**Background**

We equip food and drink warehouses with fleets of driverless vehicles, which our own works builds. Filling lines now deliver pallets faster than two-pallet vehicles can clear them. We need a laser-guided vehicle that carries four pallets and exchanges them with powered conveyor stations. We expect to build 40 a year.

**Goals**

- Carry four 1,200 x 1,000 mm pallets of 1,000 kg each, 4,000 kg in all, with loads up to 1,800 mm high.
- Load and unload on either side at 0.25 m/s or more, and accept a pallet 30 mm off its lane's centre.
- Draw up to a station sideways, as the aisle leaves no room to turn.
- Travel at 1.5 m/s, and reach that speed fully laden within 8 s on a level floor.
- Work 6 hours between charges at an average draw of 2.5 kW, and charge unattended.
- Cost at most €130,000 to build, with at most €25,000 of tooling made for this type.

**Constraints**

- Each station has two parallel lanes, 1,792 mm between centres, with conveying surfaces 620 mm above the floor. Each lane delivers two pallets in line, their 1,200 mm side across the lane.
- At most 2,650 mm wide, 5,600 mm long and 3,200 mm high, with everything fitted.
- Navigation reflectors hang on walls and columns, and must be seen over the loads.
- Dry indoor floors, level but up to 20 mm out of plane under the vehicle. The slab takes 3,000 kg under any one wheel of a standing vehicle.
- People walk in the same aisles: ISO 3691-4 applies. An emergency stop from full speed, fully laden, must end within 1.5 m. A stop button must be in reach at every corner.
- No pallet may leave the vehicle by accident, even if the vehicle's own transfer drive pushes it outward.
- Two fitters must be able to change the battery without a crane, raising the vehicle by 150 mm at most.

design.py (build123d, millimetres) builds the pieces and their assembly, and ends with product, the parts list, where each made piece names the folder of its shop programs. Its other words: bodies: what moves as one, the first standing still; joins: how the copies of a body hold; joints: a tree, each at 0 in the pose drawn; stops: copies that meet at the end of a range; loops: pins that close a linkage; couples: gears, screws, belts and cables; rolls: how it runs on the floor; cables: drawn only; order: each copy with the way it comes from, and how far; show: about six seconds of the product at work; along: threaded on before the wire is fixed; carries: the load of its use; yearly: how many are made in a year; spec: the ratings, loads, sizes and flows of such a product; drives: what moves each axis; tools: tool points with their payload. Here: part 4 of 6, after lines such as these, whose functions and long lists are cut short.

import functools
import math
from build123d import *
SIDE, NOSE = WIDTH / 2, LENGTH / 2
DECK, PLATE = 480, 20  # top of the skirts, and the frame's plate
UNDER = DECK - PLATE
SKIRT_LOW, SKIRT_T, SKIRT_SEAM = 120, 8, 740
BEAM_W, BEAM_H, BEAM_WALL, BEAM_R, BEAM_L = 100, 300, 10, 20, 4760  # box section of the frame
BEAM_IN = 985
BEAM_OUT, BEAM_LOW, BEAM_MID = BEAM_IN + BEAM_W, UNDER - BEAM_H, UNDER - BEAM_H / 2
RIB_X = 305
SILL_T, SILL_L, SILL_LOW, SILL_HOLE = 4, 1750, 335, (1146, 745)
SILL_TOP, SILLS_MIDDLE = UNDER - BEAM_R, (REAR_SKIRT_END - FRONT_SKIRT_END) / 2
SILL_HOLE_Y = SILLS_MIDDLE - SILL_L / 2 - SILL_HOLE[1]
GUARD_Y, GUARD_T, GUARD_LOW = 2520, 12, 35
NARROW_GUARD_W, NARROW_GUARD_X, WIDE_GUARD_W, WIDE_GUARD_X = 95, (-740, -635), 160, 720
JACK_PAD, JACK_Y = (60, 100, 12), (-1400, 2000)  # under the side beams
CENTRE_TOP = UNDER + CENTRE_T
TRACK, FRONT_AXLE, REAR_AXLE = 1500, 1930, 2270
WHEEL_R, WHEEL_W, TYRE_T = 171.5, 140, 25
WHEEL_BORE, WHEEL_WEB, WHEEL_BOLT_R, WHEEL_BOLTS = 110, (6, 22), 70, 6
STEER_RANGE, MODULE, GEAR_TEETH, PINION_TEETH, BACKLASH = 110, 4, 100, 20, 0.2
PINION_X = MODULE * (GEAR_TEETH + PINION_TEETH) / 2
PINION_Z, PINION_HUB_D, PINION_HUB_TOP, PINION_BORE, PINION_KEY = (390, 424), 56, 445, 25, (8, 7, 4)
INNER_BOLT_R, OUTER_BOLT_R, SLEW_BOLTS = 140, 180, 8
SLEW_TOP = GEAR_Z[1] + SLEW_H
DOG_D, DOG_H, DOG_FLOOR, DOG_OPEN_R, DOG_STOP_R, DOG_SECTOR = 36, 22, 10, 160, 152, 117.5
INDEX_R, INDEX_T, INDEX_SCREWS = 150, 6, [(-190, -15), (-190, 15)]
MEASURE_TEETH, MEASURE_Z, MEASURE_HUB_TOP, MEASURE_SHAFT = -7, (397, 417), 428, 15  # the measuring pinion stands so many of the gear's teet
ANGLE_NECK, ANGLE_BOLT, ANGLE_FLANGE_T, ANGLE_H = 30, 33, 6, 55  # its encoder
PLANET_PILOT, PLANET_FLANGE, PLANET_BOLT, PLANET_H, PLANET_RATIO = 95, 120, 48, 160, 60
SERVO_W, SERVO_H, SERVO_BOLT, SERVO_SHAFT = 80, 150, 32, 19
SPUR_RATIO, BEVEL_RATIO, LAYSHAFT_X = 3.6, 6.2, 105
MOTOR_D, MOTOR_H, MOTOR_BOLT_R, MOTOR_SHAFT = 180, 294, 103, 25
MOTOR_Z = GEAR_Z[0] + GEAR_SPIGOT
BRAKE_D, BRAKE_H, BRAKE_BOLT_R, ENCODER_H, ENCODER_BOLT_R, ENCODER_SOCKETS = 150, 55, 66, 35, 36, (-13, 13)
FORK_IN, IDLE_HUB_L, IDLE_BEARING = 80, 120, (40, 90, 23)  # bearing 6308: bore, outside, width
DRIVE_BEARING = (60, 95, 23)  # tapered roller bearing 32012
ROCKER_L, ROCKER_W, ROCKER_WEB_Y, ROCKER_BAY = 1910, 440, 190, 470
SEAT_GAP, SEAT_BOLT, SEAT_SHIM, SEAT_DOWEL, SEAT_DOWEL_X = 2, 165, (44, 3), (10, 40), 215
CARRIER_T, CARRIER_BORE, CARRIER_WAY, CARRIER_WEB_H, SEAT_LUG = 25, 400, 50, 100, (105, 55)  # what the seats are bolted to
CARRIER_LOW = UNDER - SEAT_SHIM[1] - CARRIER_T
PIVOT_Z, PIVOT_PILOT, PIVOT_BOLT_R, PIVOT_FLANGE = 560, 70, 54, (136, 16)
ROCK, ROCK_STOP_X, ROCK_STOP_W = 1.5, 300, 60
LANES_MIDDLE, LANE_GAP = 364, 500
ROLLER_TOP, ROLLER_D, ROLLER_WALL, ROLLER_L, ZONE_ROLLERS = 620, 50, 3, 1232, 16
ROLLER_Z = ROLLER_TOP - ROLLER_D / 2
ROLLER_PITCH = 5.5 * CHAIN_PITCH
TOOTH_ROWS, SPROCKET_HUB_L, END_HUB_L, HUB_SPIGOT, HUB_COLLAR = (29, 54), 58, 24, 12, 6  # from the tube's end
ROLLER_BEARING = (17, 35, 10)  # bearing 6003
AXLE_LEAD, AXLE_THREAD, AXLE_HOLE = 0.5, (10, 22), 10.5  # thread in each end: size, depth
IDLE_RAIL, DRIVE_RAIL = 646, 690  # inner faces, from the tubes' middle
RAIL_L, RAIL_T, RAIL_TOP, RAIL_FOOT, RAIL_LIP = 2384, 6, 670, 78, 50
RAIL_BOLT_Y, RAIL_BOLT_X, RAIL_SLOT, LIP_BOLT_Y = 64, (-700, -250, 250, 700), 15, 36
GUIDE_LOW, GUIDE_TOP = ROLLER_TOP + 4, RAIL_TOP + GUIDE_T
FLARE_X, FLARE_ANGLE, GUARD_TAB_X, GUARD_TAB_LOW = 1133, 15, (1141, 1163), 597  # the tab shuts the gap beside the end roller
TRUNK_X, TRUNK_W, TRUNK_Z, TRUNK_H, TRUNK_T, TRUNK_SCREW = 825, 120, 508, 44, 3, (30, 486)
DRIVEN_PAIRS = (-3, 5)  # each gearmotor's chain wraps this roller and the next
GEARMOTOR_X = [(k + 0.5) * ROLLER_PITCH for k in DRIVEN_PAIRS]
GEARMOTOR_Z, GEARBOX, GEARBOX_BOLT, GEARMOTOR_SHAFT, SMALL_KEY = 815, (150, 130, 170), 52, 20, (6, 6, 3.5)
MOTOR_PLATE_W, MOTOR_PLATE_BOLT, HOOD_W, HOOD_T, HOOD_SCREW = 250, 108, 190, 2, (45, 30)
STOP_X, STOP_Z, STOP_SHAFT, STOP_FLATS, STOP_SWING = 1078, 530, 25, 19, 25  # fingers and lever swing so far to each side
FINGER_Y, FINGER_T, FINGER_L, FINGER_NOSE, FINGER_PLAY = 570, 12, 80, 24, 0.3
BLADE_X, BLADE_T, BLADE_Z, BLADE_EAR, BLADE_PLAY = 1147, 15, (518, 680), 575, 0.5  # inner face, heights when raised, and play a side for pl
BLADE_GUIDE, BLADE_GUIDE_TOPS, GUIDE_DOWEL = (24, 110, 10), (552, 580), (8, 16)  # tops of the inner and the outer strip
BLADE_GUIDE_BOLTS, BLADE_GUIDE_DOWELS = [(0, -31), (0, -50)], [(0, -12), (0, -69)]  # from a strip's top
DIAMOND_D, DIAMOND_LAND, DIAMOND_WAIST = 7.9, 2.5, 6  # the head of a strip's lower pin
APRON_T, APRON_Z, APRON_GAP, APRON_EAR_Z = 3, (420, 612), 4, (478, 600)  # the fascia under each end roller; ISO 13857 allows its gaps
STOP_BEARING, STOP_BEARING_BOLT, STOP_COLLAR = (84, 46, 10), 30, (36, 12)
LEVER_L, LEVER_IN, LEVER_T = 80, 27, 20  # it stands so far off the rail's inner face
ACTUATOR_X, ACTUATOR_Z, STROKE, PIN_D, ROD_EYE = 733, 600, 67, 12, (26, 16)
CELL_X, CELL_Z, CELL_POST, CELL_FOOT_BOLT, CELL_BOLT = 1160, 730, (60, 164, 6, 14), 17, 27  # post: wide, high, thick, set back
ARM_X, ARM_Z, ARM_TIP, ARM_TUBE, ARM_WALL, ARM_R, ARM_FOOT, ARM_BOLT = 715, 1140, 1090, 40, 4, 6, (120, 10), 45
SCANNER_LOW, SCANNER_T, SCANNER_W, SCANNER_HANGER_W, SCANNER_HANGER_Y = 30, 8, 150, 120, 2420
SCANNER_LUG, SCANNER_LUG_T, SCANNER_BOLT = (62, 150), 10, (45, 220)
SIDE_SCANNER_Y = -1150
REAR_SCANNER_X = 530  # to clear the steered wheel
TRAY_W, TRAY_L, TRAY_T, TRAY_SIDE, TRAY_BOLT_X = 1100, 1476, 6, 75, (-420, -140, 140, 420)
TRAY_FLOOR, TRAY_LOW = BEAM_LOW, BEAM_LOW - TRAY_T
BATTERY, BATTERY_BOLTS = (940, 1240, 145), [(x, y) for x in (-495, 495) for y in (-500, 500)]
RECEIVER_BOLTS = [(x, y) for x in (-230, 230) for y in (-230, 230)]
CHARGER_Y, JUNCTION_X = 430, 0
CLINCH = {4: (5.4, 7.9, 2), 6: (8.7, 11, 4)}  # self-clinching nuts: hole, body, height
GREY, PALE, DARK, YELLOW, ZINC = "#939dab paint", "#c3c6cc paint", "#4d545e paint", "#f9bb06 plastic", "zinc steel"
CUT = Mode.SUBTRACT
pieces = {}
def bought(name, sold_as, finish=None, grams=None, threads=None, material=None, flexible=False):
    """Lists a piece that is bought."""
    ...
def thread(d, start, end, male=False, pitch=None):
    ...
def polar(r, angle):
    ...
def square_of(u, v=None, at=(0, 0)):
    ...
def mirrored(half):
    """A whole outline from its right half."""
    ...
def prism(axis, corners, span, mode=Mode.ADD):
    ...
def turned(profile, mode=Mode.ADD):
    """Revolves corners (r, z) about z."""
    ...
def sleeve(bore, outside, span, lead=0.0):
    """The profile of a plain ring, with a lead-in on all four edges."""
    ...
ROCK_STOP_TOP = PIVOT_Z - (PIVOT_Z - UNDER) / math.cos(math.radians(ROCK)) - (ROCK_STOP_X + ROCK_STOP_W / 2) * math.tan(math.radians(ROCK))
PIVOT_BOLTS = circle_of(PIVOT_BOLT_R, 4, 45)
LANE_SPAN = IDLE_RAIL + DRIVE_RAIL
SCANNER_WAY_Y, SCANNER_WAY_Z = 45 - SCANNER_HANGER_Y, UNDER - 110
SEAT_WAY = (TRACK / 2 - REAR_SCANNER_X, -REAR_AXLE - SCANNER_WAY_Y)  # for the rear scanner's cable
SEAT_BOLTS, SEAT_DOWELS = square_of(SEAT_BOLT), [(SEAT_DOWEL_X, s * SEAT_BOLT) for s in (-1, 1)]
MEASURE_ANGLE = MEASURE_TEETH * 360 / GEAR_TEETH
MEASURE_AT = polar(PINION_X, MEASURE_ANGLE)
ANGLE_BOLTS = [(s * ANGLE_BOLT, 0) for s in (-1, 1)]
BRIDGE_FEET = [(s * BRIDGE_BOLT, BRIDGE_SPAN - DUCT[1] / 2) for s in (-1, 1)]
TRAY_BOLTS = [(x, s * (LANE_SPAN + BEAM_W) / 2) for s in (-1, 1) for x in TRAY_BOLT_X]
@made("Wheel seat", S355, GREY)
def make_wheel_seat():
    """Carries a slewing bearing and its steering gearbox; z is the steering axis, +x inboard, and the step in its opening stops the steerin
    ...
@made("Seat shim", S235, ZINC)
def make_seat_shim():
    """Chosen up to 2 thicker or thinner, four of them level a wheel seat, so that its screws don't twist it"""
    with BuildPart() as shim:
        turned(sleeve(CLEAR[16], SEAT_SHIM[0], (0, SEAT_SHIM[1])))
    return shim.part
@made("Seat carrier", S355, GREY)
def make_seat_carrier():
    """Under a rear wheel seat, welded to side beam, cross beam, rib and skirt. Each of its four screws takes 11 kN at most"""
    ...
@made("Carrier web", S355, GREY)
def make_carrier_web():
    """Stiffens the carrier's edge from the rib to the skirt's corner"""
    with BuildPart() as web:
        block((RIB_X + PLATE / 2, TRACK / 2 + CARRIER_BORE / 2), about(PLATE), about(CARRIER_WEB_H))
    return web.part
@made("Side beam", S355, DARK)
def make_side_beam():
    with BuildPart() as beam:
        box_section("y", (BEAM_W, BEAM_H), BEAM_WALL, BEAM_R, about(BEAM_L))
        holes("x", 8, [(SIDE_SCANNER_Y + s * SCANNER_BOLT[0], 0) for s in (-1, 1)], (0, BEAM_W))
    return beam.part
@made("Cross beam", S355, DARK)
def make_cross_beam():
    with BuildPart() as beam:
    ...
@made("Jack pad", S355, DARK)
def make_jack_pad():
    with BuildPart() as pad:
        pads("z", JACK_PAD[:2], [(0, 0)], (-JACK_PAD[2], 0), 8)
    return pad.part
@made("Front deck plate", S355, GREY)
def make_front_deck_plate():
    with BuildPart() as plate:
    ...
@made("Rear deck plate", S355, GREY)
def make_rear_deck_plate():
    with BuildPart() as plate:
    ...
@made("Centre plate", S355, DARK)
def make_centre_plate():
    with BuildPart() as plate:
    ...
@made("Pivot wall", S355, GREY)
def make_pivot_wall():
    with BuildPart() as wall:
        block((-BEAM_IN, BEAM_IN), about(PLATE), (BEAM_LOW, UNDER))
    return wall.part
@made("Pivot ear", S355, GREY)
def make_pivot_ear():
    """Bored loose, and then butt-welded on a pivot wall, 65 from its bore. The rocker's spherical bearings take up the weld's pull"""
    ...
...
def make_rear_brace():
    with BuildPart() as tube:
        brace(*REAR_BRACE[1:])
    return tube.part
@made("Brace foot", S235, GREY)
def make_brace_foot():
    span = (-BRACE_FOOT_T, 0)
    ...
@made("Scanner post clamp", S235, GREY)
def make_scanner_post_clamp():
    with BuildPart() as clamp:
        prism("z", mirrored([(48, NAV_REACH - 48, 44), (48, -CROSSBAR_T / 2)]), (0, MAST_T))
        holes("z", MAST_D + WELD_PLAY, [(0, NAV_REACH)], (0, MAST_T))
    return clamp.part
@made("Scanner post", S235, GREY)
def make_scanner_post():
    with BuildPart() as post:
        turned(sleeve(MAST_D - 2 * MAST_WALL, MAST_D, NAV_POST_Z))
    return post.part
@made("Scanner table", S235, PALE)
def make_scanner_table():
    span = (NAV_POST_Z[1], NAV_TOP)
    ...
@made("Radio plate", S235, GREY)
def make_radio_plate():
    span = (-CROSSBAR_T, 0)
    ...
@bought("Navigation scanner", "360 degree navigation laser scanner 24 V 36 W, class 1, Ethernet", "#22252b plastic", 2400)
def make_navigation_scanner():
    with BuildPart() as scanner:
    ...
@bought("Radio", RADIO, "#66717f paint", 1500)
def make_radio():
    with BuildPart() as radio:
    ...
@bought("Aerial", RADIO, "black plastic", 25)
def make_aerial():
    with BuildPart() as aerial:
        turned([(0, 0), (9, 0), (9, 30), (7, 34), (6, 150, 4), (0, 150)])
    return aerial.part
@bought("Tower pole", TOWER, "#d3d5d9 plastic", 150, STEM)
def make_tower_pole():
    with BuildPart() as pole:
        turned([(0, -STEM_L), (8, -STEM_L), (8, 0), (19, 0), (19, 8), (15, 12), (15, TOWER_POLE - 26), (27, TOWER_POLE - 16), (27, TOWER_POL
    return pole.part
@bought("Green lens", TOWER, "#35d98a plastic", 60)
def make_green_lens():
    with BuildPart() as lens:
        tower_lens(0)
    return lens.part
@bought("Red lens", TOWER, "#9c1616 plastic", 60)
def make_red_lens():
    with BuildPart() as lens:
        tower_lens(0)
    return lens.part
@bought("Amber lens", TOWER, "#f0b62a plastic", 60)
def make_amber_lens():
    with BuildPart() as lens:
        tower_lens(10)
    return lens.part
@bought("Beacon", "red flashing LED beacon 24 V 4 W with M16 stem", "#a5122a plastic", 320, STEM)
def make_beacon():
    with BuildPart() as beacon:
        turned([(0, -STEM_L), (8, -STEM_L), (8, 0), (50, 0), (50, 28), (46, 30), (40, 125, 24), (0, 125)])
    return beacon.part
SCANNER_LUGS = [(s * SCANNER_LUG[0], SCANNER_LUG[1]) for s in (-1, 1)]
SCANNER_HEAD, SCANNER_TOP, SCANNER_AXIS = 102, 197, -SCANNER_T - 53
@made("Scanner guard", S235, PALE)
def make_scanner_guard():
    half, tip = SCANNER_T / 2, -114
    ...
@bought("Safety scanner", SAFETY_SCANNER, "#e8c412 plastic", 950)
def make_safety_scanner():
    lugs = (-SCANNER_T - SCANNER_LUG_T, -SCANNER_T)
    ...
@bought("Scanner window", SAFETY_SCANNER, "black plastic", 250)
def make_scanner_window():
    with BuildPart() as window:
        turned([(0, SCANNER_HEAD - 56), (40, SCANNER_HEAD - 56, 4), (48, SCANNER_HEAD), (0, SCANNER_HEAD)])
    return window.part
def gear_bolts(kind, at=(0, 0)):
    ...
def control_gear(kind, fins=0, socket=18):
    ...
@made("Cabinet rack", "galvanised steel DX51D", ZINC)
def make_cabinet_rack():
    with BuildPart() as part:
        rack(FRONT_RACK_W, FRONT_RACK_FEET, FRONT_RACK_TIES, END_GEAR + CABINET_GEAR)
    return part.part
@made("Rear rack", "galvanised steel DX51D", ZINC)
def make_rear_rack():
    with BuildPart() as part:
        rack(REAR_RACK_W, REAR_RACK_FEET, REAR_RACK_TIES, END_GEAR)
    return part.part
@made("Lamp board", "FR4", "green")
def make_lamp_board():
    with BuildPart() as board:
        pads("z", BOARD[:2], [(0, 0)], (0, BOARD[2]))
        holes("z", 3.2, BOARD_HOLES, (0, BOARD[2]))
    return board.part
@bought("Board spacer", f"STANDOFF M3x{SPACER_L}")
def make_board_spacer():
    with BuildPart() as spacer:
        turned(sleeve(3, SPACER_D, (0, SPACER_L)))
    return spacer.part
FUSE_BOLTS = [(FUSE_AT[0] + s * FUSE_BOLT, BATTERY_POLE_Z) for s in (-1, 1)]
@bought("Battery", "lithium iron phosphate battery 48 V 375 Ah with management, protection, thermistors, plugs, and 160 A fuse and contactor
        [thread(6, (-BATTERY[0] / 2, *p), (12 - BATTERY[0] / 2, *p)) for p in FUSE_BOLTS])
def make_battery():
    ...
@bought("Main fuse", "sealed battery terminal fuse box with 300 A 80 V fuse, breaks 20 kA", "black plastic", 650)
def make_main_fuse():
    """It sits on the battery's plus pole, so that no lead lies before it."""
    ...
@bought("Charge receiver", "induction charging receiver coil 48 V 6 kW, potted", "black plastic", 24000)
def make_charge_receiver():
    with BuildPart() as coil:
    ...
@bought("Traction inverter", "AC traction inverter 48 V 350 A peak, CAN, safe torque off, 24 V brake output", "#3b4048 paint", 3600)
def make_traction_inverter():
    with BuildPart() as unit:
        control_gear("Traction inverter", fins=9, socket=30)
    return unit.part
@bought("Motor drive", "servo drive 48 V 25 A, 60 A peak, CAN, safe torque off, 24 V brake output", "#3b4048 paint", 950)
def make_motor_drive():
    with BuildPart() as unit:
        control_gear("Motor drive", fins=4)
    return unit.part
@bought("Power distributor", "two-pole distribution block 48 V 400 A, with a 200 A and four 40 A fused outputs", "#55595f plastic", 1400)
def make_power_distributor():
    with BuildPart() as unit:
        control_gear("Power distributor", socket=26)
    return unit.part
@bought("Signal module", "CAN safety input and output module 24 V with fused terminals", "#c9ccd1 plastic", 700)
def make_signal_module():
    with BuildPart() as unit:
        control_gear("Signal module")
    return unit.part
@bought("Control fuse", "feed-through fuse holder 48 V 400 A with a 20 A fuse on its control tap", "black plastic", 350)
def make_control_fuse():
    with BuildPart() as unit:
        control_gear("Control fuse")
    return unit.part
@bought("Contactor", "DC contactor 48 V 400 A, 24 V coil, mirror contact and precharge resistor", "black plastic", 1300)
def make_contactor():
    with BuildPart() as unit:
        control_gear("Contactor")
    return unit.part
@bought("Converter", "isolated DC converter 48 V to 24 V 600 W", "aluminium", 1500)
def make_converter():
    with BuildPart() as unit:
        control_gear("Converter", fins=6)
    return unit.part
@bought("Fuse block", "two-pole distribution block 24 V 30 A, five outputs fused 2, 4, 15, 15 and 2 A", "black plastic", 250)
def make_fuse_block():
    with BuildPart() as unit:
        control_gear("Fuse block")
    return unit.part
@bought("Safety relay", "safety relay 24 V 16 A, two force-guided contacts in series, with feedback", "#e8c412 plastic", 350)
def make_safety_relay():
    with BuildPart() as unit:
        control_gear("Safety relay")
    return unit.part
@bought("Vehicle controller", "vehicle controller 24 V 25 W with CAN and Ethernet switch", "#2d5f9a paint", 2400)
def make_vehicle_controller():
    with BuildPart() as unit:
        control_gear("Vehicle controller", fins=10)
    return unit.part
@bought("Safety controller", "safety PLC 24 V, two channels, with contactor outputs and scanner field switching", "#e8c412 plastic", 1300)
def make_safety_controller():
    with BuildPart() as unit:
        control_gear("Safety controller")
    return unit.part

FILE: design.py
@bought("Motion monitor", "safe speed and angle module of the safety PLC 24 V, PL d, one sin/cos and two absolute inputs", "#e8c412 plastic", 400)
def make_motion_monitor():
    with BuildPart() as unit:
        control_gear("Motion monitor")
    return unit.part


@bought("Charger", "rectifier and charge controller for induction receiver 48 V 120 A, CAN", "aluminium", 8500)
def make_charger():
    with BuildPart() as unit:
        control_gear("Charger", fins=14, socket=26)
    return unit.part


@bought("Junction box", "CAN field box 24 V IP67, 24 fused ports, four reversing 8 A outputs on a supply of their own", "#3b4048 plastic", 1500)
def make_junction_box():
    with BuildPart() as unit:
        control_gear("Junction box")
    return unit.part


# ================================================================ screws; the origin is the face that bears, the shank points to -z
# Each screw without a lock nut is set with medium threadlocker
STANDARDS = {"Cap screw": "ISO4762", "Button screw": "ISO7380", "Sunk screw": "ISO10642", "Set screw": "ISO4026"}
CAP_HEAD = {3: (5.5, 2.5), 4: (7, 3), 5: (8.5, 4), 6: (10, 5), 8: (13, 6), 10: (16, 8), 12: (18, 10), 16: (24, 14)}  # head, key
THIN_WASHER, THICK_WASHER = 1.6, 2
BUTTON_HEAD = {4: (7.6, 2.2, 2.5), 5: (9.5, 2.75, 3), 6: (10.5, 3.3, 4), 8: (14, 4.4, 5), 10: (17.5, 5.5, 6)}  # head, height, key


def make_screw(kind, d, length):
    shank = [(0, -length), (d / 2 - 0.5, -length), (d / 2, 0.5 - length)]
    if kind == "Cap screw":
        (head, key), top = CAP_HEAD[d], d
        profile = [(d / 2, 0), (head / 2, 0), (head / 2, 0.9 * d), (head / 2 - 0.1 * d, top)]
    elif kind == "Button screw":
        head, top, key = BUTTON_HEAD[d]
        profile = [(d / 2, 0), (head / 2, 0), (head / 2, 0.15 * top), (0.42 * head, 0.55 * top), (0.25 * head, top)]
    elif kind == "Sunk screw":
        top, key = 0, 2 * d / 3
        profile = [(d / 2, -0.62 * d), (1.12 * d, 0)]
    else:
        top, key = 0, d / 2
        profile = [(d / 2, 0)]
    with BuildPart() as screw:
        turned([*shank, *profile, (0, top)])
        with BuildSketch(Plane.XY.offset(top)):
            RegularPolygon(key / 2, 6, major_radius=False)
        extrude(amount=-0.45 * d, mode=CUT)
    return screw.part


def dowel(d, length):
    lead = d / 10
    turned([(0, 0), (d / 2 - lead, 0), (d / 2, lead), (d / 2, length - lead), (d / 2 - lead, length), (0, length)])


@bought("Seat dowel", "ISO2338 {}x{}".format(*SEAT_DOWEL))
def make_seat_dowel():
    with BuildPart() as pin:
        dowel(*SEAT_DOWEL)
    return pin.part


@bought("Guide dowel", "dowel pin {} m6 x {}, hardened".format(*GUIDE_DOWEL), "steel", material="steel")
def make_guide_dowel():
    with BuildPart() as pin:
        dowel(*GUIDE_DOWEL)
    return pin.part


@bought("Guide diamond pin", "diamond locating pin {} m6 x {}, head {} x {}, hardened".format(*GUIDE_DOWEL, DIAMOND_D, RAIL_T), "steel", material="steel")
def make_guide_diamond_pin():
    """Its lands, on x, take the blade's push; toward the dowel it is relieved, and lets the holes' distance stray by 0.15"""
    (d, length), shank, r = GUIDE_DOWEL, BLADE_GUIDE[2], DIAMOND_D / 2
    lead = d / 10
    with BuildPart() as pin:
        turned([(0, 0), (d / 2 - lead, 0), (d / 2, lead), (d / 2, shank - lead), (r, shank - lead), (r, length - lead), (r - lead, length), (0, length)])
        for s in (-1, 1):
            prism("z", [(0, s * DIAMOND_WAIST / 2), *mirrored([(r, s * DIAMOND_LAND / 2), (r, s * d)])], (shank - lead, length), CUT)
    return pin.part


def hexagon_nut(d, flats, height):
    with BuildSketch() as face:
        RegularPolygon(flats / 2, 6, major_radius=False)
        Circle(d / 2, mode=CUT)
    extrude(face.sketch, amount=height)


@bought("Panel nut", "ISO4032 M5")
def make_panel_nut():
    with BuildPart() as nut:
        hexagon_nut(5, 8, 4.7)
    return nut.part


@bought("Switch nut", "ISO4035 M12x1")
def make_switch_nut():
    with BuildPart() as nut:
        hexagon_nut(12, 18, 6)
    return nut.part


@bought("Gland nut", "ISO4035 M12x1.5")
def make_gland_nut():
    with BuildPart() as nut:
        hexagon_nut(12, 18, 6)
    return nut.part


@bought("Stem nut", "ISO4035 M16")
def make_stem_nut():
    with BuildPart() as nut:
        hexagon_nut(16, 24, 8)
    return nut.part


def lock_nut(d, flats, height, top):
    hexagon_nut(d, flats, height)
    turned([(d / 2, height), (0.47 * flats, height), (0.4 * flats, top), (d / 2, top)])


@bought("Lock nut M8", "ISO7040 M8")
def make_lock_nut_m8():
    with BuildPart() as nut:
        lock_nut(8, 13, 6.8, 9.2)
    return nut.part


@bought("Weld nut", "hexagon weld nut DIN 929 M8", "steel", threads=[thread(8, (0, 0, 0), (0, 0, 6.5))], material="steel")
def make_weld_nut():
    with BuildPart() as nut:
        hexagon_nut(8, 14, 6.5)
    return nut.part


def clinch_nut(d):
    hole, body, height = CLINCH[d]
    turned([(d / 2, -0.9), (hole / 2, -0.9), (hole / 2, 0), (body / 2, 0), (body / 2, height), (d / 2, height)])


@bought("Clinch nut M4", "CLINCH M4")
def make_clinch_nut_m4():
    with BuildPart() as nut:
        clinch_nut(4)
    return nut.part


@bought("Clinch nut M6", "CLINCH M6")
def make_clinch_nut_m6():
    with BuildPart() as nut:
        clinch_nut(6)
    return nut.part


@bought("Slot washer", "ISO7089 M8")
def make_slot_washer():
    with BuildPart() as washer:
        turned(sleeve(8.4, 16, (0, THIN_WASHER)))
    return washer.part


@bought("Rail washer", "ISO7089 M10")
def make_rail_washer():
    with BuildPart() as washer:
        turned(sleeve(10.5, 20, (0, THICK_WASHER)))
    return washer.part


@bought("Pin washer", "large washer ISO 7093, 6.4 x 18 x 1.6", ZINC, material="steel")
def make_pin_washer():
    with BuildPart() as washer:
        turned(sleeve(6.4, 18, (0, THIN_WASHER)))
    return washer.part


# ================================================================ where the copies stand, what joins them, and in which order
places, bodies, joins, joints, couples, drives, stops, order, wheels = {}, {"chassis": []}, [], [], [], [], [], [], []
UP, DOWN, OUT, IN, LEFT, RIGHT = (0, 0, 1), (0, 0, -1), (0, -1, 0), (0, 1, 0), (-1, 0, 0), (1, 0, 0)
HERE, HALF_TURN = Location(), Rot(0, 0, 180)
Z_TO_Y, Z_TO_OUT, Z_TO_X = Rot(-90, 0, 0), Rot(90, 0, 0), Rot(0, 90, 0)
FRONT, REAR = HERE, HALF_TURN
LANES = {"front": Pos(0, LANES_MIDDLE - LANE_GAP / 2 - IDLE_RAIL, 0) * HALF_TURN, "rear": Pos(0, LANES_MIDDLE + LANE_GAP / 2 + IDLE_RAIL, 0)}
ON_DRIVE_RAIL, ON_IDLE_RAIL, MID_LANE = Pos(0, DRIVE_RAIL, 0), HALF_TURN * Pos(0, IDLE_RAIL, 0), Pos(0, (DRIVE_RAIL - IDLE_RAIL) / 2, 0)


def spot(frame, point=(0, 0, 0)):
    return [round(v, 3) for v in (frame * Pos(*point)).position]


def heading(frame, way):
    return [round(b - a, 4) for a, b in zip((frame * HERE).position, (frame * Pos(*way)).position)]


def facing(point, way):
    return Plane(point, z_dir=way).location

class Bench:
    """A list of assembly steps in one frame. What is put on it belongs to its body, unless another is named."""

    def __init__(self, frame=HERE, body="chassis", steps=None):
        self.frame, self.body, self.steps = frame, body, [] if steps is None else steps

    def at(self, place, body=None):
        return Bench(self.frame * place, body or self.body, self.steps)

    def aside(self, place=HERE, body=None):
        return Bench(self.frame * place, body or self.body)

    def copy(self, piece, place=HERE, body=None):
        places.setdefault(piece, []).append(self.frame * place)
        name = f"{piece}-{len(places[piece])}"
        bodies.setdefault(body or self.body, []).append(name)
        return name

    def step(self, names, way=None, travel=30):
        self.steps.append({"put": names, "from": heading(self.frame, way), "travel": travel} if way else {"put": names})
        return names

    def by_way_of(self, *moves):
        """Gives the last step its whole way, from its place outward."""
        self.steps[-1] = {"put": self.steps[-1]["put"], "path": [heading(self.frame, move) for move in moves]}

    def put(self, piece, where=HERE, way=None, travel=30, body=None):
        """One copy, or a list of copies that come the same way."""
        if isinstance(where, list):
            return self.step([self.copy(piece, place, body) for place in where], way, travel)
        return self.step([self.copy(piece, where, body)], way, travel)[0]

    def unit(self, parts, way=None, travel=30):
        """The parts (piece, place, body) of one bought unit."""
        return self.step([self.copy(*part) for part in parts], way, travel)

    def weld(self, piece, where, way, *onto, travel=30):
        names = self.put(piece, where, way, travel)
        joins.extend([name, other, "weld"] for name in (names if isinstance(names, list) else [names]) for other in onto)
        return names

    def press(self, piece, points, way, wall):
        self.drive_in(piece, [facing(point, way) for point in points], way, 10, wall)

    def drive_in(self, piece, where, way, travel, into):
        joins.extend([name, into, "press"] for name in self.put(piece, where, way, travel))

    def bush(self, point, way, wall):
        self.press("Cable bush", [point], way, wall)

    def bolts(self, d, length, points, way, grip):
        """Cap screws with lock nuts behind."""
        self.screws("Cap screw", d, length, points, way)
        back = tuple(-v for v in way)
        self.put(f"Lock nut M{d}", [facing(Vector(point) + Vector(back) * grip, back) for point in points], back, length - grip + 5)

    def screws(self, kind, d, length, points, way, body=None):
        piece = f"{kind} M{d}x{length}"
        pieces[piece] = {"bought": f"{STANDARDS[kind]} M{d}x{length}"}
        return self.put(piece, [facing(point, way) for point in points], way, length + 5, body)

    def close(self, name, built):
        """Ends a group that was built aside."""
        groups.append({"group": name, "steps": built.steps})
        return "@" + name

    def fit(self, name, built, way, travel):
        self.step([self.close(name, built)], way, travel)

    def hinge(self, name, on, at, axis, **facts):
        joints.append({"name": name, "type": "hinge", "on": on, "moves": name, "at": spot(self.frame, at), "axis": heading(self.frame, axis), **facts})


def level(points, z):
    return [(*p, z) for p in points]


def upright(points, y):
    return [(u, y, v) for u, v in points]


groups = []
line = Bench(steps=order)

# ---------------------------------------------------------------- the frame is welded first
left_beam = line.put("Side beam", Pos(-BEAM_IN - BEAM_W / 2, 0, BEAM_MID) * Rot(0, 180, 0))
cross_beams = line.weld("Cross beam", [lane * on * Pos(0, BEAM_W / 2, BEAM_MID) for lane in LANES.values() for on in (ON_DRIVE_RAIL, ON_IDLE_RAIL)], RIGHT, left_beam)
bay_sides = [Pos(0, -FRONT_AXLE, 0) * turn * Pos(0, -ROCKER_BAY / 2, 0) for turn in (HERE, HALF_TURN)]
pivot_walls = line.weld("Pivot wall", [side * Pos(0, -PLATE / 2, 0) for side in bay_sides], RIGHT, left_beam)
right_beam = line.weld("Side beam", Pos(BEAM_IN + BEAM_W / 2, 0, BEAM_MID), RIGHT, *cross_beams, *pivot_walls)
for s, beam in ((-1, left_beam), (1, right_beam)):
    line.weld("Jack pad", [Pos(s * (BEAM_IN + BEAM_W / 2), y, BEAM_LOW) for y in JACK_Y], DOWN, beam)
for side, wall in zip(bay_sides, pivot_walls):
    line.at(side).weld("Pivot ear", Pos(0, -PLATE / 2, 0), UP, wall)
rocker_stops = [line.at(side).weld("Rocker stop", [Pos(s * ROCK_STOP_X, 0, ROCK_STOP_TOP) for s in (-1, 1)], IN, wall) for side, wall in zip(bay_sides, pivot_walls)]
line.weld("Centre plate", Pos(0, LANES_MIDDLE, 0), UP, cross_beams[1], cross_beams[3])
sills = {}
for s, turn, beam in ((1, HERE, right_beam), (-1, HALF_TURN, left_beam)):
    sills[s] = line.weld("Side sill", Pos(0, SILLS_MIDDLE - SILL_L / 2, 0) * turn, (s, 0, 0), beam)
    line.weld("Rear side sill", Pos(0, SILLS_MIDDLE + SILL_L / 2, 0) * turn, (s, 0, 0), beam)
WHEEL_PLACES = [turn * Pos(-TRACK / 2, 0, 0) for turn in (HERE, HALF_TURN)]
over_scanner, hangers = {}, {}
FLIPS = (Rot(0, 180, 0), HERE)  # a piece of the +x side, on the -x side and on its own
for name, frame, root, corners in (("Front", FRONT, pivot_walls[0], ("Front", "Window")), ("Rear", REAR, cross_beams[2], ("Rear", "Rear"))):
    end, behind_skirt = line.at(frame), [[], []]
    ribs = end.weld(f"{name} rib", [Pos(s * RIB_X, 0, 0) for s in (-1, 1)], OUT, root)
    if name == "Rear":
        for flip, rib, beam, welded in zip(FLIPS, ribs, (right_beam, left_beam), behind_skirt):
            carrier = end.weld("Seat carrier", Pos(0, -REAR_AXLE, CARRIER_LOW + CARRIER_T / 2) * flip * FLIPS[0] * WHEEL_PLACES[0], UP, root, rib, beam)
            welded += [carrier, end.weld("Carrier web", Pos(0, SKIRT_T + PLATE / 2 - NOSE, CARRIER_LOW - CARRIER_WEB_H / 2) * flip, DOWN, carrier, rib)]
    deck = over_scanner[name] = end.weld(f"{name} deck plate", HERE, UP, left_beam, right_beam, *ribs, root, travel=220)
    if name == "Front":
        joins.append([deck, pivot_walls[1], "weld"])  # a fillet of 8 all along the wall's back, so that the deck takes the rocker's thrust at both ears
        end.weld("Narrow wheel guard", [Pos(x, -GUARD_Y, 0) for x in NARROW_GUARD_X], DOWN, deck)
        end.weld("Wide wheel guard", Pos(WIDE_GUARD_X, -GUARD_Y, 0), DOWN, deck)
        hangers[name] = end.weld("Scanner hanger", Pos(0, -SCANNER_HANGER_Y, 0), DOWN, deck)
    else:
        end.weld("Tail guard", Pos(0, SKIRT_T - NOSE, 0), DOWN, deck)
        hangers[name] = end.weld("Rear scanner hanger", Pos(REAR_SCANNER_X, -SCANNER_HANGER_Y, 0), DOWN, behind_skirt[1][0])
    for corner, flip, welded in zip(corners, FLIPS, behind_skirt):
        end.weld(f"{corner} skirt corner", Pos(0, 0, (DECK + SKIRT_LOW) / 2) * flip, UP, deck, *welded, travel=400)

# ---------------------------------------------------------------- wheel units
ON_AXLE = Pos(0, 0, WHEEL_R) * Z_TO_X


def drive_gearbox(bench, wheel, layshaft, rotor):
    bearings = [ON_AXLE * Pos(0, 0, DRIVE_BEARING_X[0]), ON_AXLE * Pos(0, 0, DRIVE_BEARING_X[1] + DRIVE_BEARING[2]) * Rot(180, 0, 0)]
    case, pinion, lay, output, *_ = bench.unit([
        ("Gear case", HERE), ("Drive input pinion", HERE, rotor), ("Drive layshaft", Pos(LAYSHAFT_X, 0, 0), layshaft), ("Drive output shaft", ON_AXLE, wheel), ("Shaft seal", ON_AXLE * Pos(0, 0, SEAL_X[0])),
        *[("Tapered bearing cone", place, wheel) for place in bearings], *[("Tapered bearing cup", place) for place in bearings]])
    couples.append({"follows": layshaft, "drive": wheel, "ratio": BEVEL_RATIO, "between": [lay, output], "unit": True})
    couples.append({"follows": rotor, "drive": layshaft, "ratio": -SPUR_RATIO, "between": [pinion, lay], "unit": True})


def mount_wheel(bench, wheel):
    wheels.append([wheel, bench.unit([("Wheel centre", ON_AXLE, wheel), ("Tyre", ON_AXLE, wheel)], LEFT, 160)[1]])
    bench.at(ON_AXLE).screws("Cap screw", 12, 30, level(WHEEL_BOLT_HOLES, WHEEL_WEB[0]), DOWN, wheel)


def idle_fork(bench, wheel):
    plate = bench.put("Fork plate")
    bench.weld("Fork cheek", [Pos(s * (FORK_IN + PLATE / 2), 0, 0) for s in (-1, 1)], DOWN, plate)
    hub = bench.aside()
    axial = hub.at(ON_AXLE)
    body = axial.put("Idle hub", body=wheel)
    for z, way in ((HUB_SEAT, UP), (-HUB_END, DOWN)):
        rings = axial.unit([("Wheel bearing inner ring", Pos(0, 0, z)), ("Wheel bearing outer ring", Pos(0, 0, z), wheel)], way)
        joins.append([rings[1], body, "press"])
        if z > 0:
            axial.put("Inner spacer", HERE, DOWN, IDLE_HUB_L)
    mount_wheel(hub, wheel)
    for z, way in ((HUB_END, UP), (-FORK_IN, DOWN)):
        axial.put("Outer spacer", Pos(0, 0, z), way)
    bench.fit(wheel, hub, DOWN, 260)
    axial = bench.at(ON_AXLE)
    axial.put("Idle axle", HERE, DOWN, 2 * FORK_OUT + 10)
    axial.put("Axle washer", Pos(0, 0, FORK_OUT), UP)
    axial.screws("Cap screw", 12, 30, [(0, 0, FORK_OUT + WASHER_T)], UP)


def wheel_seat(bench, way):
    """Bolts a seat on its four shims; way points from the seat to what carries it."""
    face = DECK if way is UP else UNDER
    back = (0, 0, -way[2])
    bench.put("Seat shim", [facing(point, way) for point in level(SEAT_BOLTS, face)], back)
    seat = bench.put("Wheel seat", HERE, back)
    bench.screws("Cap screw", 16, 45, level(SEAT_BOLTS, face + way[2] * (SEAT_SHIM[1] + CARRIER_T)), way)
    bench.drive_in("Seat dowel", [facing(point, way) for point in level(SEAT_DOWELS, face - way[2] * PLATE)], back, SEAT_DOWEL[1] + 5, seat)
    return seat


def steering_encoder(carrier, name, steering, gear):
    bench, in_mesh = carrier.at(Pos(*MEASURE_AT, 0)), Rot(0, 0, MEASURE_ANGLE + 180 / PINION_TEETH)
    bench.hinge(name, carrier.body, (0, 0, DECK), UP)
    bench.unit([("Steering encoder", HERE), ("Steering encoder shaft", in_mesh, name)], UP, 100)
    bench.screws("Cap screw", 5, 16, level(ANGLE_BOLTS, DECK + ANGLE_FLANGE_T), UP)
    shaft = bench.at(in_mesh, name)
    teeth = shaft.put("Measuring pinion")
    bench.by_way_of((0, 0, -80), (120, 0, 0), (0, 0, -350))
    shaft.put("Pin washer", Pos(0, 0, MEASURE_Z[0] - THIN_WASHER), DOWN)
    shaft.screws("Button screw", 6, 10, [(0, 0, MEASURE_Z[0] - THIN_WASHER)], DOWN)
    couples.append({"follows": name, "drive": steering, "ratio": -GEAR_TEETH / PINION_TEETH, "between": [teeth, gear]})


def wheel_unit(carrier, name, driven):
    """Builds a steered wheel aside, and bolts it under its seat with its steering drive."""
    steering, wheel, pinion, servo, layshaft, rotor = (f"{name} {part}" for part in ("steering", "wheel", "pinion", "servo", "layshaft", "motor"))
    carrier.hinge(steering, carrier.body, (0, 0, RACE_Z), UP, range=[-STEER_RANGE, STEER_RANGE])
    joints.append({"name": wheel, "type": "hinge", "on": steering, "moves": wheel, "at": spot(carrier.frame, (0, 0, WHEEL_R)), "axis": list(RIGHT)})
    carrier.hinge(pinion, carrier.body, (PINION_X, 0, DECK), UP)
    carrier.hinge(servo, carrier.body, (PINION_X, 0, PLANET_TOP), UP)
    bench = carrier.aside(body=steering)
    if driven:
        carrier.hinge(layshaft, steering, (LAYSHAFT_X, 0, SPUR_Z[0]), UP)
        carrier.hinge(rotor, steering, (0, 0, MOTOR_Z), UP)
        drive_gearbox(bench, wheel, layshaft, rotor)
        mount_wheel(bench, wheel)
    else:
        idle_fork(bench, wheel)
    gear = bench.put("Ring gear", HERE, UP)
    bench.unit([("Slewing inner ring", HERE), ("Slewing outer ring", HERE, carrier.body)], UP)
    dog = INNER_BOLTS[SLEW_BOLTS // 2]
    bench.put("Steering dog", Pos(*dog, SLEW_TOP), UP)
    bench.screws("Cap screw", 12, 80, level([p for p in INNER_BOLTS if p != dog], SLEW_TOP), UP)
    bench.screws("Cap screw", 12, 90, [(*dog, SLEW_TOP + DOG_FLOOR)], UP)
    if driven:
        motor, brake = bench.at(Pos(0, 0, MOTOR_Z)), bench.at(Pos(0, 0, MOTOR_Z + MOTOR_H))
        by = motor.unit([("Traction stator", HERE), ("Traction rotor", HERE, rotor)], UP, 120)
        motor.screws("Cap screw", 8, 30, level(MOTOR_BOLTS, 15), UP)
        brake.unit([("Brake body", HERE), ("Brake disc", HERE, rotor)], UP, 90)
        brake.screws("Cap screw", 6, 70, level(BRAKE_BOLTS, BRAKE_H), UP)
        brake.unit([("Motor encoder", Pos(0, 0, BRAKE_H)), ("Motor encoder hub", Pos(0, 0, BRAKE_H), rotor)], UP)
        brake.screws("Cap screw", 4, 12, level(ENCODER_BOLTS, BRAKE_H + 4), UP)
        drives.append({"joint": wheel, "by": by, "rated": 290, "peak": 600, "speed": round(math.degrees(1500 / WHEEL_R)), "brake": True})
    carrier.fit(f"{name} unit", bench, DOWN, 700)
    carrier.screws("Sunk screw", 12, 45, level(OUTER_BOLTS, DECK), UP)

    gearbox = carrier.aside(Pos(PINION_X, 0, 0))
    in_mesh = Rot(0, 0, 180 / PINION_TEETH)
    _, output, sun = gearbox.unit([("Steering gearbox", HERE), ("Steering output shaft", in_mesh, pinion), ("Steering input shaft", HERE, servo)])
    shaft = gearbox.at(in_mesh, pinion)
    shaft.put("Pinion key", Pos(PINION_BORE / 2 - PINION_KEY[2], 0, PINION_KEY_Z), RIGHT)
    teeth = shaft.put("Pinion", HERE, DOWN, 70)
    shaft.put("Shaft washer", Pos(0, 0, PINION_Z[0]), DOWN)
    shaft.screws("Cap screw", 8, 25, [(0, 0, PINION_Z[0] - WASHER_T)], DOWN)
    carrier.fit(f"{name} steering gearbox", gearbox, UP, 130)
    carrier.screws("Cap screw", 8, 30, level(square_of(PLANET_BOLT, at=(PINION_X, 0)), DECK + 15), UP)
    top = carrier.at(Pos(PINION_X, 0, PLANET_TOP))
    by = top.unit([("Servo stator", HERE), ("Servo rotor", HERE, servo)], UP, 50)
    top.screws("Cap screw", 6, 20, level(square_of(SERVO_BOLT), 10), UP)
    carrier.put("Index plate", Pos(0, 0, DECK), UP)
    carrier.screws("Cap screw", 5, 16, level(INDEX_SCREWS, DECK + INDEX_T), UP)
    switch = carrier.aside(Pos(-INDEX_R, 0, DECK))
    switch.put("Index switch", Pos(0, 0, 0.5))
    switch.put("Switch nut", Pos(0, 0, INDEX_T), DOWN, 15)
    carrier.fit(f"{name} index switch", switch, UP, 30)
    steering_encoder(carrier, f"{name} encoder", steering, gear)
    couples.append({"follows": pinion, "drive": steering, "ratio": -GEAR_TEETH / PINION_TEETH, "between": [teeth, gear]})
    couples.append({"follows": servo, "drive": pinion, "ratio": PLANET_RATIO, "between": [sun, output], "unit": True})
    drives.append({"joint": steering, "by": by, "rated": 650, "peak": 1000, "speed": 60, "brake": True})


def wheel_pair(carrier, names):
    """The driven unit stands on the left, seen from outside its end, so the two driven ones lie diagonally."""
    for name, place, driven in zip(names, WHEEL_PLACES, (True, False)):
        wheel_unit(carrier.at(place), name, driven)


rocker = line.aside(Pos(0, -FRONT_AXLE, 0), "rocker")
rocker.hinge("rocker", "chassis", (0, 0, PIVOT_Z), IN, range=[-ROCK, ROCK], holds_by="load")  # the floor sets it, through the two wheels
rocker_plate = rocker.put("Rocker plate")
webs = rocker.weld("Rocker web", [Pos(0, s * (ROCKER_WEB_Y + PLATE / 2), 0) for s in (-1, 1)], UP, rocker_plate)
for web, turn in zip(webs, (HALF_TURN, HERE)):
    along_web = turn * Pos(0, SEAT_BOLT, DECK + SEAT_SHIM[1] + CARRIER_T / 2)
    rocker.weld("Seat lug", [along_web * flip * Pos(s * SEAT_BOLT - TRACK / 2, 0, 0) for flip in FLIPS for s in (-1, 1)], DOWN, web)
for turn in (HERE, HALF_TURN):
    bore = rocker.at(turn * Pos(0, ROCKER_WEB_Y, PIVOT_Z) * Z_TO_Y)
    cartridge = bore.aside()
    shell = cartridge.put("Pivot block")
    _, outer = cartridge.unit([("Pivot bearing inner ring", Pos(0, 0, BALL_AT), "chassis"), ("Pivot bearing outer ring", Pos(0, 0, BALL_AT))], UP)
    joins.append([outer, shell, "press"])
    bore.fit(f"{shell.lower()} with bearing", cartridge, DOWN, 45)
    bore.screws("Cap screw", 12, 35, level(PIVOT_BOLTS, -PIVOT_FLANGE[1]), DOWN)
for place in WHEEL_PLACES:
    wheel_seat(rocker.at(place), UP)
wheel_pair(rocker, ("front left", "front right"))
line.fit("rocker", rocker, UP, 700)
for side in bay_sides:
    pivot = line.at(side * Pos(0, -TRUNNION_SEAT, PIVOT_Z) * Z_TO_Y)
    pivot.put("Pivot shim", HERE, DOWN)
    pivot.put("Trunnion", HERE, DOWN, TRUNNION_L + 5)
    pivot.screws("Cap screw", 12, 35, level(PIVOT_BOLTS, -PIVOT_FLANGE[1]), DOWN)
stops += [{"joint": "rocker", "at": s * ROCK, "between": [rocker_plate, block_]} for s, block_ in zip((-1, 1), rocker_stops[0])]
rear_axle = line.at(REAR * Pos(0, -REAR_AXLE, 0))
spare_way, over_scanner["Rear"] = (wheel_seat(rear_axle.at(place), DOWN) for place in WHEEL_PLACES)
wheel_pair(rear_axle, ("rear right", "rear left"))


# ---------------------------------------------------------------- battery, charger and the gear between the lanes
def mount_gear(bench, kind, at=(0, 0)):
    bench.put(kind, Pos(at[0], 0, at[1]), OUT)
    bench.screws("Cap screw", 4, 8, upright(gear_bolts(kind, at), -4), OUT)


TRAYS = {name: Pos(*spot(lane * MID_LANE)) for name, lane in LANES.items()}
for name, frame in TRAYS.items():
    tray = line.aside(frame)
    tray.put("Tray")
    if name == "front":
        tray.put("Battery", Pos(0, 0, TRAY_FLOOR), UP, 100)
        tray.put("Slot washer", [Pos(*p, TRAY_FLOOR + 8) for p in BATTERY_BOLTS], UP)
        tray.screws("Cap screw", 8, 16, level(BATTERY_BOLTS, TRAY_FLOOR + 8 + THIN_WASHER), UP)
        tray.put("Main fuse", Pos(0, 0, TRAY_FLOOR), LEFT)
        tray.screws("Cap screw", 6, 16, [(-BATTERY[0] / 2 - 6, y, TRAY_FLOOR + z) for y, z in FUSE_BOLTS], LEFT)
    else:
        tray.put("Charge receiver", Pos(0, 0, TRAY_LOW), DOWN)
        tray.bolts(8, 30, level(RECEIVER_BOLTS, TRAY_LOW - 8), DOWN, TRAY_T + 8)
        mount_gear(tray.at(Pos(0, CHARGER_Y, TRAY_FLOOR) * Z_TO_Y), "Charger")
    line.fit(f"{name} tray", tray, DOWN, BATTERY[2] + 5)
    line.at(frame).screws("Cap screw", 10, 20, level(TRAY_BOLTS, TRAY_LOW), DOWN)
middle = line.at(Pos(0, LANES_MIDDLE, 0))
mount_gear(middle.at(Pos(JUNCTION_X, 0, CENTRE_TOP) * Z_TO_Y), "Junction box")


# ---------------------------------------------------------------- roller lanes
RAIL_FACES = ((-IDLE_RAIL, OUT), (DRIVE_RAIL, IN))


def roller(lane, name, k):
    """Builds a roller aside and lowers it between the rails. The trunks' screws are tightened after the axles'."""
    bench = lane.aside(Pos(k * ROLLER_PITCH, 0, ROLLER_Z) * Z_TO_Y, name)
    bench.hinge(name, "chassis", (0, 0, 0), UP)
    tube = bench.put("Roller tube")
    hubs = [bench.weld("End hub", Pos(0, 0, -ROLLER_L / 2) * Rot(180, 0, 0), DOWN, tube), bench.weld("Sprocket hub", Pos(0, 0, ROLLER_L / 2), UP, tube)]
    bench.put("Roller axle", HERE, DOWN, LANE_SPAN + 30, "chassis")
    for hub, z, face, way in zip(hubs, (BEARING_FACES[0], BEARING_FACES[1] - ROLLER_BEARING[2]), CIRCLIP_FACES, (DOWN, UP)):
        _, outer = bench.unit([("Roller bearing inner ring", Pos(0, 0, z), "chassis"), ("Roller bearing outer ring", Pos(0, 0, z))], way, 35)
        joins.append([outer, hub, "press"])
        if way is DOWN:
            bench.put("Wave washer", facing((0, 0, z), way), way, 25, "chassis")
        bench.put("Circlip", facing((0, 0, face), way), way, 25, "chassis")
    lane.fit(name, bench, UP, 120)
    for y, way in RAIL_FACES:
        lane.screws("Cap screw", AXLE_THREAD[0], 25, [(k * ROLLER_PITCH, y + way[1] * RAIL_T, ROLLER_Z)], way)
    return tube, hubs[1]


def trim_ways(bench, web):
    bench.drive_in("Rail edge trim", [Pos(x, RAIL_T, z) * Z_TO_Y for x, z in RAIL_WAYS], IN, 10, web)


def idle_rail(lane, name):
    bench = lane.aside(ON_IDLE_RAIL)
    web = bench.put("Idle rail")
    for s in (-1, 1):
        pinned = bench.aside(Pos(s * ACTUATOR_X, 0, 0))
        post = pinned.put("Actuator post")
        pinned.weld("Actuator pin", Pos(0, LEVER_IN, ACTUATOR_Z) * Z_TO_Y, IN, post)
        bench.fit(f"{name} post {(s + 3) // 2}", pinned, IN, 80)
        joins.append([post, web, "weld"])
    trim_ways(bench, web)
    return lane.close(name, bench)


def cable_trunk(lane, name, side):
    bench = lane.aside(MID_LANE * Pos(side * TRUNK_X, 0, 0))
    trunk = bench.put("Cable trunk")
    for turn in (HERE, HALF_TURN):
        bench.at(turn).press("Clinch nut M6", [(s * TRUNK_SCREW[0], TRUNK_T - LANE_SPAN / 2, TRUNK_SCREW[1]) for s in (-1, 1)], IN, trunk)
    bench.drive_in("Trunk edge trim", [Pos(0, 0, TRUNK_Z)], UP, 10, trunk)
    lane.fit(name, bench, IN, 30)


def trunk_bridge(outside, name, side):
    bench = outside.aside(Pos(side * TRUNK_X, 0, 0))
    trough = bench.put("Trunk bridge")
    for s in (-1, 1):
        bench.press("Clinch nut M6", [(s * (TRUNK_W / 2 - TRUNK_T), *p) for p in LID_SCREWS], (-s, 0, 0), trough)
    outside.fit(name, bench, IN, 60)


def swung(side, angle):
    """A frame on a stop's shaft: x at this angle over the way out of the lane, and z toward the idle rail."""
    u, v = polar(1, angle)
    return Plane((0, 0, 0), (side * u, 0, v), OUT).location


def stop_shaft(lane, name, side):
    """With its fingers and its two bearings it goes through the idle rail, before the drive rail closes the lane."""
    axis = lane.at(Pos(side * STOP_X, 0, STOP_Z), name)
    axis.hinge(name, "chassis", (0, 0, 0), (0, side, 0))
    bench, inset = axis.aside(), STOP_BEARING[2] + 1 + STOP_COLLAR[1] / 2
    shaft = bench.put("Stop shaft", swung(side, 90 + STOP_SWING))
    for piece, ys in (("Stop finger", (-FINGER_Y, FINGER_Y)), ("Stop collar", (inset - IDLE_RAIL, DRIVE_RAIL - inset))):
        for y in ys:
            bench.weld(piece, Pos(0, y, 0) * swung(side, STOP_SWING), IN if y > 0 else OUT, shaft, travel=200)
    for y, way in RAIL_FACES:
        bench.put("Stop bearing", Pos(0, y - way[1] * STOP_BEARING[2] / 2, 0) * Z_TO_OUT, way, 70, "chassis")
    axis.fit(name, bench, IN, LEVER_OUT + 10)
    axis.screws("Cap screw", 8, 16, upright(STOP_BOLTS, -IDLE_RAIL - RAIL_T), OUT, "chassis")


def stop_guide(seat, way, side):
    """Both pins are pressed into the strip on the bench, and it is then plugged into the rail; way points to the rail."""
    bench = seat.aside()
    strip = bench.put("Stop guide", Z_TO_OUT)
    for piece, point in zip(("Guide dowel", "Guide diamond pin"), upright(BLADE_GUIDE_DOWELS, -way[1] * BLADE_GUIDE[2] / 2)):
        bench.drive_in(piece, [Plane(point, RIGHT, way).location], way, GUIDE_DOWEL[1] + 5, strip)
    seat.step([seat.close(f"{strip.lower()} with pins", bench)])
    seat.by_way_of((0, -way[1] * (RAIL_T + 2), 0), (side * 80, 0, 0))


def stop_blade(lane, name, side):
    """The inner guide strips go in first, then the blade onto the fingers' noses, the outer strips, and last the apron, which shares their screws."""
    blade, outward = f"{name} blade", (side, 0, 0)
    tip = spot(lane.frame, (side * FINGER_TIP.X, 0, FINGER_TIP.Y))
    joints.append({"name": blade, "type": "slide", "on": "chassis", "moves": blade, "at": tip, "axis": list(DOWN)})
    links.append({"between": [blade, name], "type": "slot", "at": tip, "axis": heading(lane.frame, IN), "along": heading(lane.frame, outward)})
    for x, z in BLADE_GUIDES:
        strips, outer = lane.at(Pos(side * x, 0, z)), x > BLADE_X
        if outer:
            lane.put("Stop blade", Pos(side * (BLADE_X + BLADE_T / 2), 0, 0), outward, 60, blade)
        for y, way in RAIL_FACES:
            stop_guide(strips.at(Pos(0, y - way[1] * BLADE_GUIDE[2] / 2, 0)), way, side)
        if outer:
            lane.put("Stop apron", MID_LANE * (HERE if side > 0 else HALF_TURN), outward, 120)
        for y, way in RAIL_FACES:
            strips.screws("Cap screw", 8, 20 if outer else 16, upright(BLADE_GUIDE_BOLTS, y + way[1] * (RAIL_T + outer * APRON_T)), way)


def stop_lever(lane, name, side):
    seat = lane.at(Pos(side * STOP_X, 0, STOP_Z) * swung(side, 90 + STOP_SWING) * Pos(0, 0, STOP_SHOULDER), name)
    bench = seat.aside()
    bench.weld("Actuator pin", Pos(LEVER_L, 0, 0), UP, bench.put("Stop lever"))
    seat.fit(f"{name} lever", bench, UP, 30)
    seat.put("Shaft washer", Pos(0, 0, LEVER_T + WASHER_T), UP)
    seat.screws("Cap screw", 8, 16, [(0, 0, LEVER_T + WASHER_T)], UP)


def stop_actuator(lane, name, side):
    """It pushes the lever outward, and the fingers draw the blade down under the rollers' top."""
    case, rod = f"{name} actuator", f"{name} rod"
    bench = lane.at(Plane((side * ACTUATOR_X, -IDLE_RAIL - ACTUATOR_Y, ACTUATOR_Z), (side * ACTUATOR_RUN.X, 0, ACTUATOR_RUN.Y), OUT).location)
    eye = (ACTUATOR_RUN.length, 0, 0)
    bench.hinge(case, "chassis", (0, 0, 0), UP)
    joints.append({"name": rod, "type": "slide", "on": case, "moves": rod, "at": spot(bench.frame, eye), "axis": heading(bench.frame, RIGHT), "range": [0, STROKE]})
    links.append({"between": [rod, name], "at": spot(bench.frame, eye), "axis": heading(bench.frame, UP)})
    by = bench.unit([("Actuator case", HERE, case), ("Actuator rod", Pos(*eye), rod)], UP, 30)
    for x, body in ((0, "chassis"), (eye[0], name)):
        pin = bench.at(Pos(x, 0, ROD_EYE[1] / 2 + 1), body)
        pin.put("Pin washer", HERE, UP)
        pin.screws("Button screw", 6, 10, [(0, 0, THIN_WASHER)], UP)
    drives.append({"joint": rod, "by": by, "rated": 1700, "peak": 2000, "speed": 45, "brake": True})
    stops.extend({"joint": rod, "at": end, "between": by[::-1]} for end in (0, STROKE))
    return rod, [case, spot(bench.frame, ACTUATOR_GLAND), heading(bench.frame, RIGHT)]


def roller_drive(lane, zone, x):
    seat = lane.at(ON_DRIVE_RAIL * Pos(x, 0, 0))
    seat.put("Motor plate", HERE, UP)
    seat.bolts(8, 25, [(s * MOTOR_PLATE_BOLT, LIP_BOLT_Y, RAIL_TOP + RAIL_T) for s in (-1, 1)], UP, 2 * RAIL_T)
    on_shaft = Pos(0, DRIVE_ROW - DRIVE_RAIL, GEARMOTOR_Z) * Z_TO_Y
    by = seat.unit([("Roller gearmotor", Pos(0, 0, GEARMOTOR_Z)), ("Gearmotor shaft", on_shaft, zone)], IN, 60)
    seat.put("Slot washer", [Pos(u, 0, GEARMOTOR_Z + v) * Z_TO_OUT for u, v in GEARBOX_BOLTS], OUT)
    seat.screws("Cap screw", 8, 20, [(u, -THIN_WASHER, GEARMOTOR_Z + v) for u, v in GEARBOX_BOLTS], OUT)
    shaft = seat.at(on_shaft, zone)
    shaft.hinge(zone, "chassis", (0, 0, 0), UP)
    shaft.put("Shaft key", Pos(GEARMOTOR_SHAFT / 2 - SMALL_KEY[2], 0, sum(DRIVE_SPROCKET_Z) / 2), RIGHT)
    sprocket = shaft.put("Drive sprocket", HERE, DOWN, 40)
    shaft.screws("Set screw", 6, 8, [(-GEARMOTOR_SHAFT / 2 - 8 + 0.01, 0, SET_SCREW_Z)], LEFT)
    belt = seat.copy("Drive chain", Pos(0, DRIVE_ROW - DRIVE_RAIL, ROLLER_Z) * HALF_TURN * Z_TO_OUT)
    seat.steps.append({"put": [belt], "in_place": "opened"})
    drives.append({"joint": zone, "by": by, "rated": 42, "peak": 84, "speed": round(math.degrees(300 / (ROLLER_D / 2))), "brake": True})
    return sprocket, belt


tools, loaded, links, zones, gates, gate_plugs = [], [], [], {}, {}, {}

for name, frame in LANES.items():
    lane, deck = line.aside(frame), line.at(frame)
    sides = {s: f"{name} {'right' if heading(frame, (s, 0, 0))[0] > 0 else 'left'}" for s in (-1, 1)}
    roll = {k: f"{name} roller {k + ZONE_ROLLERS + 1}" for k in ROLLERS}
    lane.step([idle_rail(lane, f"{name} idle rail")])
    for s in (-1, 1):
        cable_trunk(lane, f"{sides[s]} trunk", s)
    lane.at(ON_IDLE_RAIL).screws("Cap screw", 6, 16, upright(TRUNK_SCREWS, RAIL_T), IN)
    for s in (-1, 1):
        stop_shaft(lane, f"{sides[s]} stop", s)
    outside = lane.at(ON_DRIVE_RAIL)
    panned = outside.aside()
    drive_rail = panned.put("Drive rail")
    panned.weld("Chain pan", HERE, OUT, drive_rail)
    trim_ways(panned, drive_rail)
    outside.fit(f"{name} drive rail", panned, IN, 80)
    bridged = name == "front"
    if bridged:
        for s in (-1, 1):
            trunk_bridge(outside, f"{sides[s]} bridge", s)
    outside.screws("Cap screw", 6, 16, upright(TRUNK_SCREWS, RAIL_T + bridged * TRUNK_T), IN)
    outside.screws("Cap screw", 8, 16, [(s * STOP_X + u, RAIL_T, STOP_Z) for s in (-1, 1) for u, _ in STOP_BOLTS], IN)
    tubes, hubs, loops = {}, {}, {}
    for k in ROLLERS:
        tubes[k], hubs[k] = roller(lane, roll[k], k)
    for row in (1, 0):
        spans = [k for k in ROLLERS[:-1] if k % 2 == row and k not in (-1, 0, *DRIVEN_PAIRS)]
        loops |= {k: lane.copy("Roller chain", Pos((k + 0.5) * ROLLER_PITCH, ROLLER_L / 2 + TOOTH_ROWS[row], ROLLER_Z) * Z_TO_Y) for k in spans}
        lane.steps.append({"put": [loops[k] for k in spans], "in_place": "opened"})
    for s in (-1, 1):
        stop_blade(lane, f"{sides[s]} stop", s)
        stop_lever(lane, f"{sides[s]} stop", s)
        gates[sides[s]], gate_plugs[sides[s]] = stop_actuator(lane, f"{sides[s]} stop", s)
    for k, (x, z) in enumerate(ZONE_EYES):
        seat = lane.at(ON_IDLE_RAIL * Pos(x, 0, z) * Z_TO_Y)
        sensor = seat.aside()
        sensor.put("Zone sensor", Pos(0, 0, ZONE_SENSOR_Y))
        sensor.put("Switch nut", Pos(0, 0, RAIL_T), DOWN, 30)
        seat.fit(f"{name} zone sensor {k + 1}", sensor, UP, 70)
    line.fit(f"{name} lane", lane, UP, 250)
    if bridged:
        edge, feet = deck.at(ON_DRIVE_RAIL), [(s * TRUNK_X + u, v) for s in (-1, 1) for u, v in BRIDGE_FEET]
        edge.put("Slot washer", [Pos(*p, DECK + TRUNK_T) for p in feet], UP)
        edge.screws("Cap screw", 8, 16, level(feet, DECK + TRUNK_T + THIN_WASHER), UP)
    for on in (ON_DRIVE_RAIL, ON_IDLE_RAIL):
        edge = deck.at(on)
        edge.put("Rail washer", [Pos(x, RAIL_BOLT_Y, UNDER + RAIL_T) for x in RAIL_BOLT_X], UP)
        edge.screws("Cap screw", 10, 20, [(x, RAIL_BOLT_Y, UNDER + RAIL_T + THICK_WASHER) for x in RAIL_BOLT_X], UP)
        edge.put("Photocell post", [Pos(s * CELL_X, 0, 0) for s in (-1, 1)], UP)
        edge.screws("Button screw", 6, 12, level(CELL_FEET, RAIL_TOP + CELL_POST[2]), UP)
        edge.put("Edge photocell", [Pos(s * CELL_X, CELL_BACK, CELL_Z) for s in (-1, 1)], IN)
        edge.screws("Cap screw", 4, 30, [(s * CELL_X, CELL_BACK, CELL_Z + t * CELL_BOLT) for s in (-1, 1) for t in (-1, 1)], IN)
    for s, first, x in zip((-1, 1), DRIVEN_PAIRS, GEARMOTOR_X):
        zone = zones[sides[s]] = f"{sides[s]} zone"
        sprocket, belt = roller_drive(deck, zone, x)
        couples += [{"follows": roll[k], "drive": zone, "between": [hubs[k], sprocket], "belt": belt} for k in (first, first + 1)]
        own = [k for k in ROLLERS if k * s > 0]
        for k, leader in [(k, k + 1) for k in reversed(own) if k < first] + [(k, k - 1) for k in own if k > first + 1]:
            couples.append({"follows": roll[k], "drive": roll[leader], "between": [hubs[k], hubs[leader]], "belt": loops[min(k, leader)]})
        tools.append({"on": drive_rail, "at": spot(frame, (s * SIDE / 2, 0, ROLLER_TOP)), "payload_kg": 1000})
        loaded.append({"on": [tubes[k] for k in own[1:-1]], "newtons": 9810})
    for on, strip, low in ((ON_DRIVE_RAIL, "Chain guard", GUARD_TAB_LOW), (ON_IDLE_RAIL, "Side guide", GUIDE_LOW)):
        edge = deck.at(on)
        edge.put(strip)
        edge.by_way_of((0, 0, BLADE_Z[1] - low + 4), (0, -110, 0), (0, 0, 250))
        edge.screws("Button screw", 6, 10, level(GUIDE_SCREWS, GUIDE_TOP), UP)
    for x in GEARMOTOR_X:
        seat = deck.at(ON_DRIVE_RAIL * Pos(x, 0, 0))
        seat.put("Chain hood", HERE, UP, 260)
        seat.screws("Button screw", 6, 12, level(HOOD_SCREWS, HOOD_TOP + HOOD_T), UP)

for name, turn in (("right", HERE), ("left", HALF_TURN)):
    arm = middle.aside(turn * Pos(ARM_X, 0, 0))
    post = arm.weld("Arm post", HERE, UP, arm.put("Arm foot"))
    beam = arm.weld("Arm beam", Pos(0, 0, ARM_Z), RIGHT, post)
    arm.weld("Arm cap", Pos(ARM_REACH, 0, ARM_Z) * Z_TO_X, RIGHT, beam)
    arm.bush((-ARM_TUBE / 2, 0, ARM_INLET), LEFT, post)
    middle.fit(f"{name} sensor arm", arm, UP, 250)
    arm = middle.at(turn * Pos(ARM_X, 0, 0))
    arm.screws("Cap screw", 8, 20, level(square_of(ARM_BOLT), ARM_LOW), UP)
    arm.put("Load sensor", Pos(ARM_REACH + ARM_CAP, 0, ARM_Z) * Z_TO_X, RIGHT)

# ---------------------------------------------------------------- safety scanners
END_SCANNERS = [FRONT * Pos(0, -SCANNER_HANGER_Y, 0), REAR * Pos(REAR_SCANNER_X, -SCANNER_HANGER_Y, 0)]
SIDE_SCANNERS = [Pos(s * BEAM_OUT, SIDE_SCANNER_Y, BEAM_MID - SCANNER_BOLT[1]) * Rot(0, 0, 90 * s) for s in (-1, 1)]
for s, ledge in sills.items():
    line.bush((s * SILL_HOLE[0], SILL_HOLE_Y, SILL_TOP), UP, ledge)
for name, frame in zip(("Front", "Rear"), END_SCANNERS):
    line.at(frame).press("Wide cable bush", [(0, SCANNER_WAY_Y + SCANNER_HANGER_Y, DECK)], UP, over_scanner[name])
    line.at(frame).press("Wide cable bush", [(0, 0, SCANNER_WAY_Z)], OUT, hangers[name])
rear_axle.at(WHEEL_PLACES[0]).press("Blind bush", [(*SEAT_WAY, DECK)], UP, spare_way)
for frame in END_SCANNERS + SIDE_SCANNERS:
    seat = line.at(frame)
    seat.put("Scanner guard", HERE, OUT, 130)
    seat.screws("Cap screw", 8, 16, [(s * SCANNER_BOLT[0], -SCANNER_T, SCANNER_BOLT[1]) for s in (-1, 1)], OUT)
    seat.unit([("Safety scanner", HERE), ("Scanner window", Pos(0, SCANNER_AXIS, 0))], OUT, 130)
    seat.screws("Cap screw", 6, 16, upright(SCANNER_LUGS, -SCANNER_T - SCANNER_LUG_T), OUT)
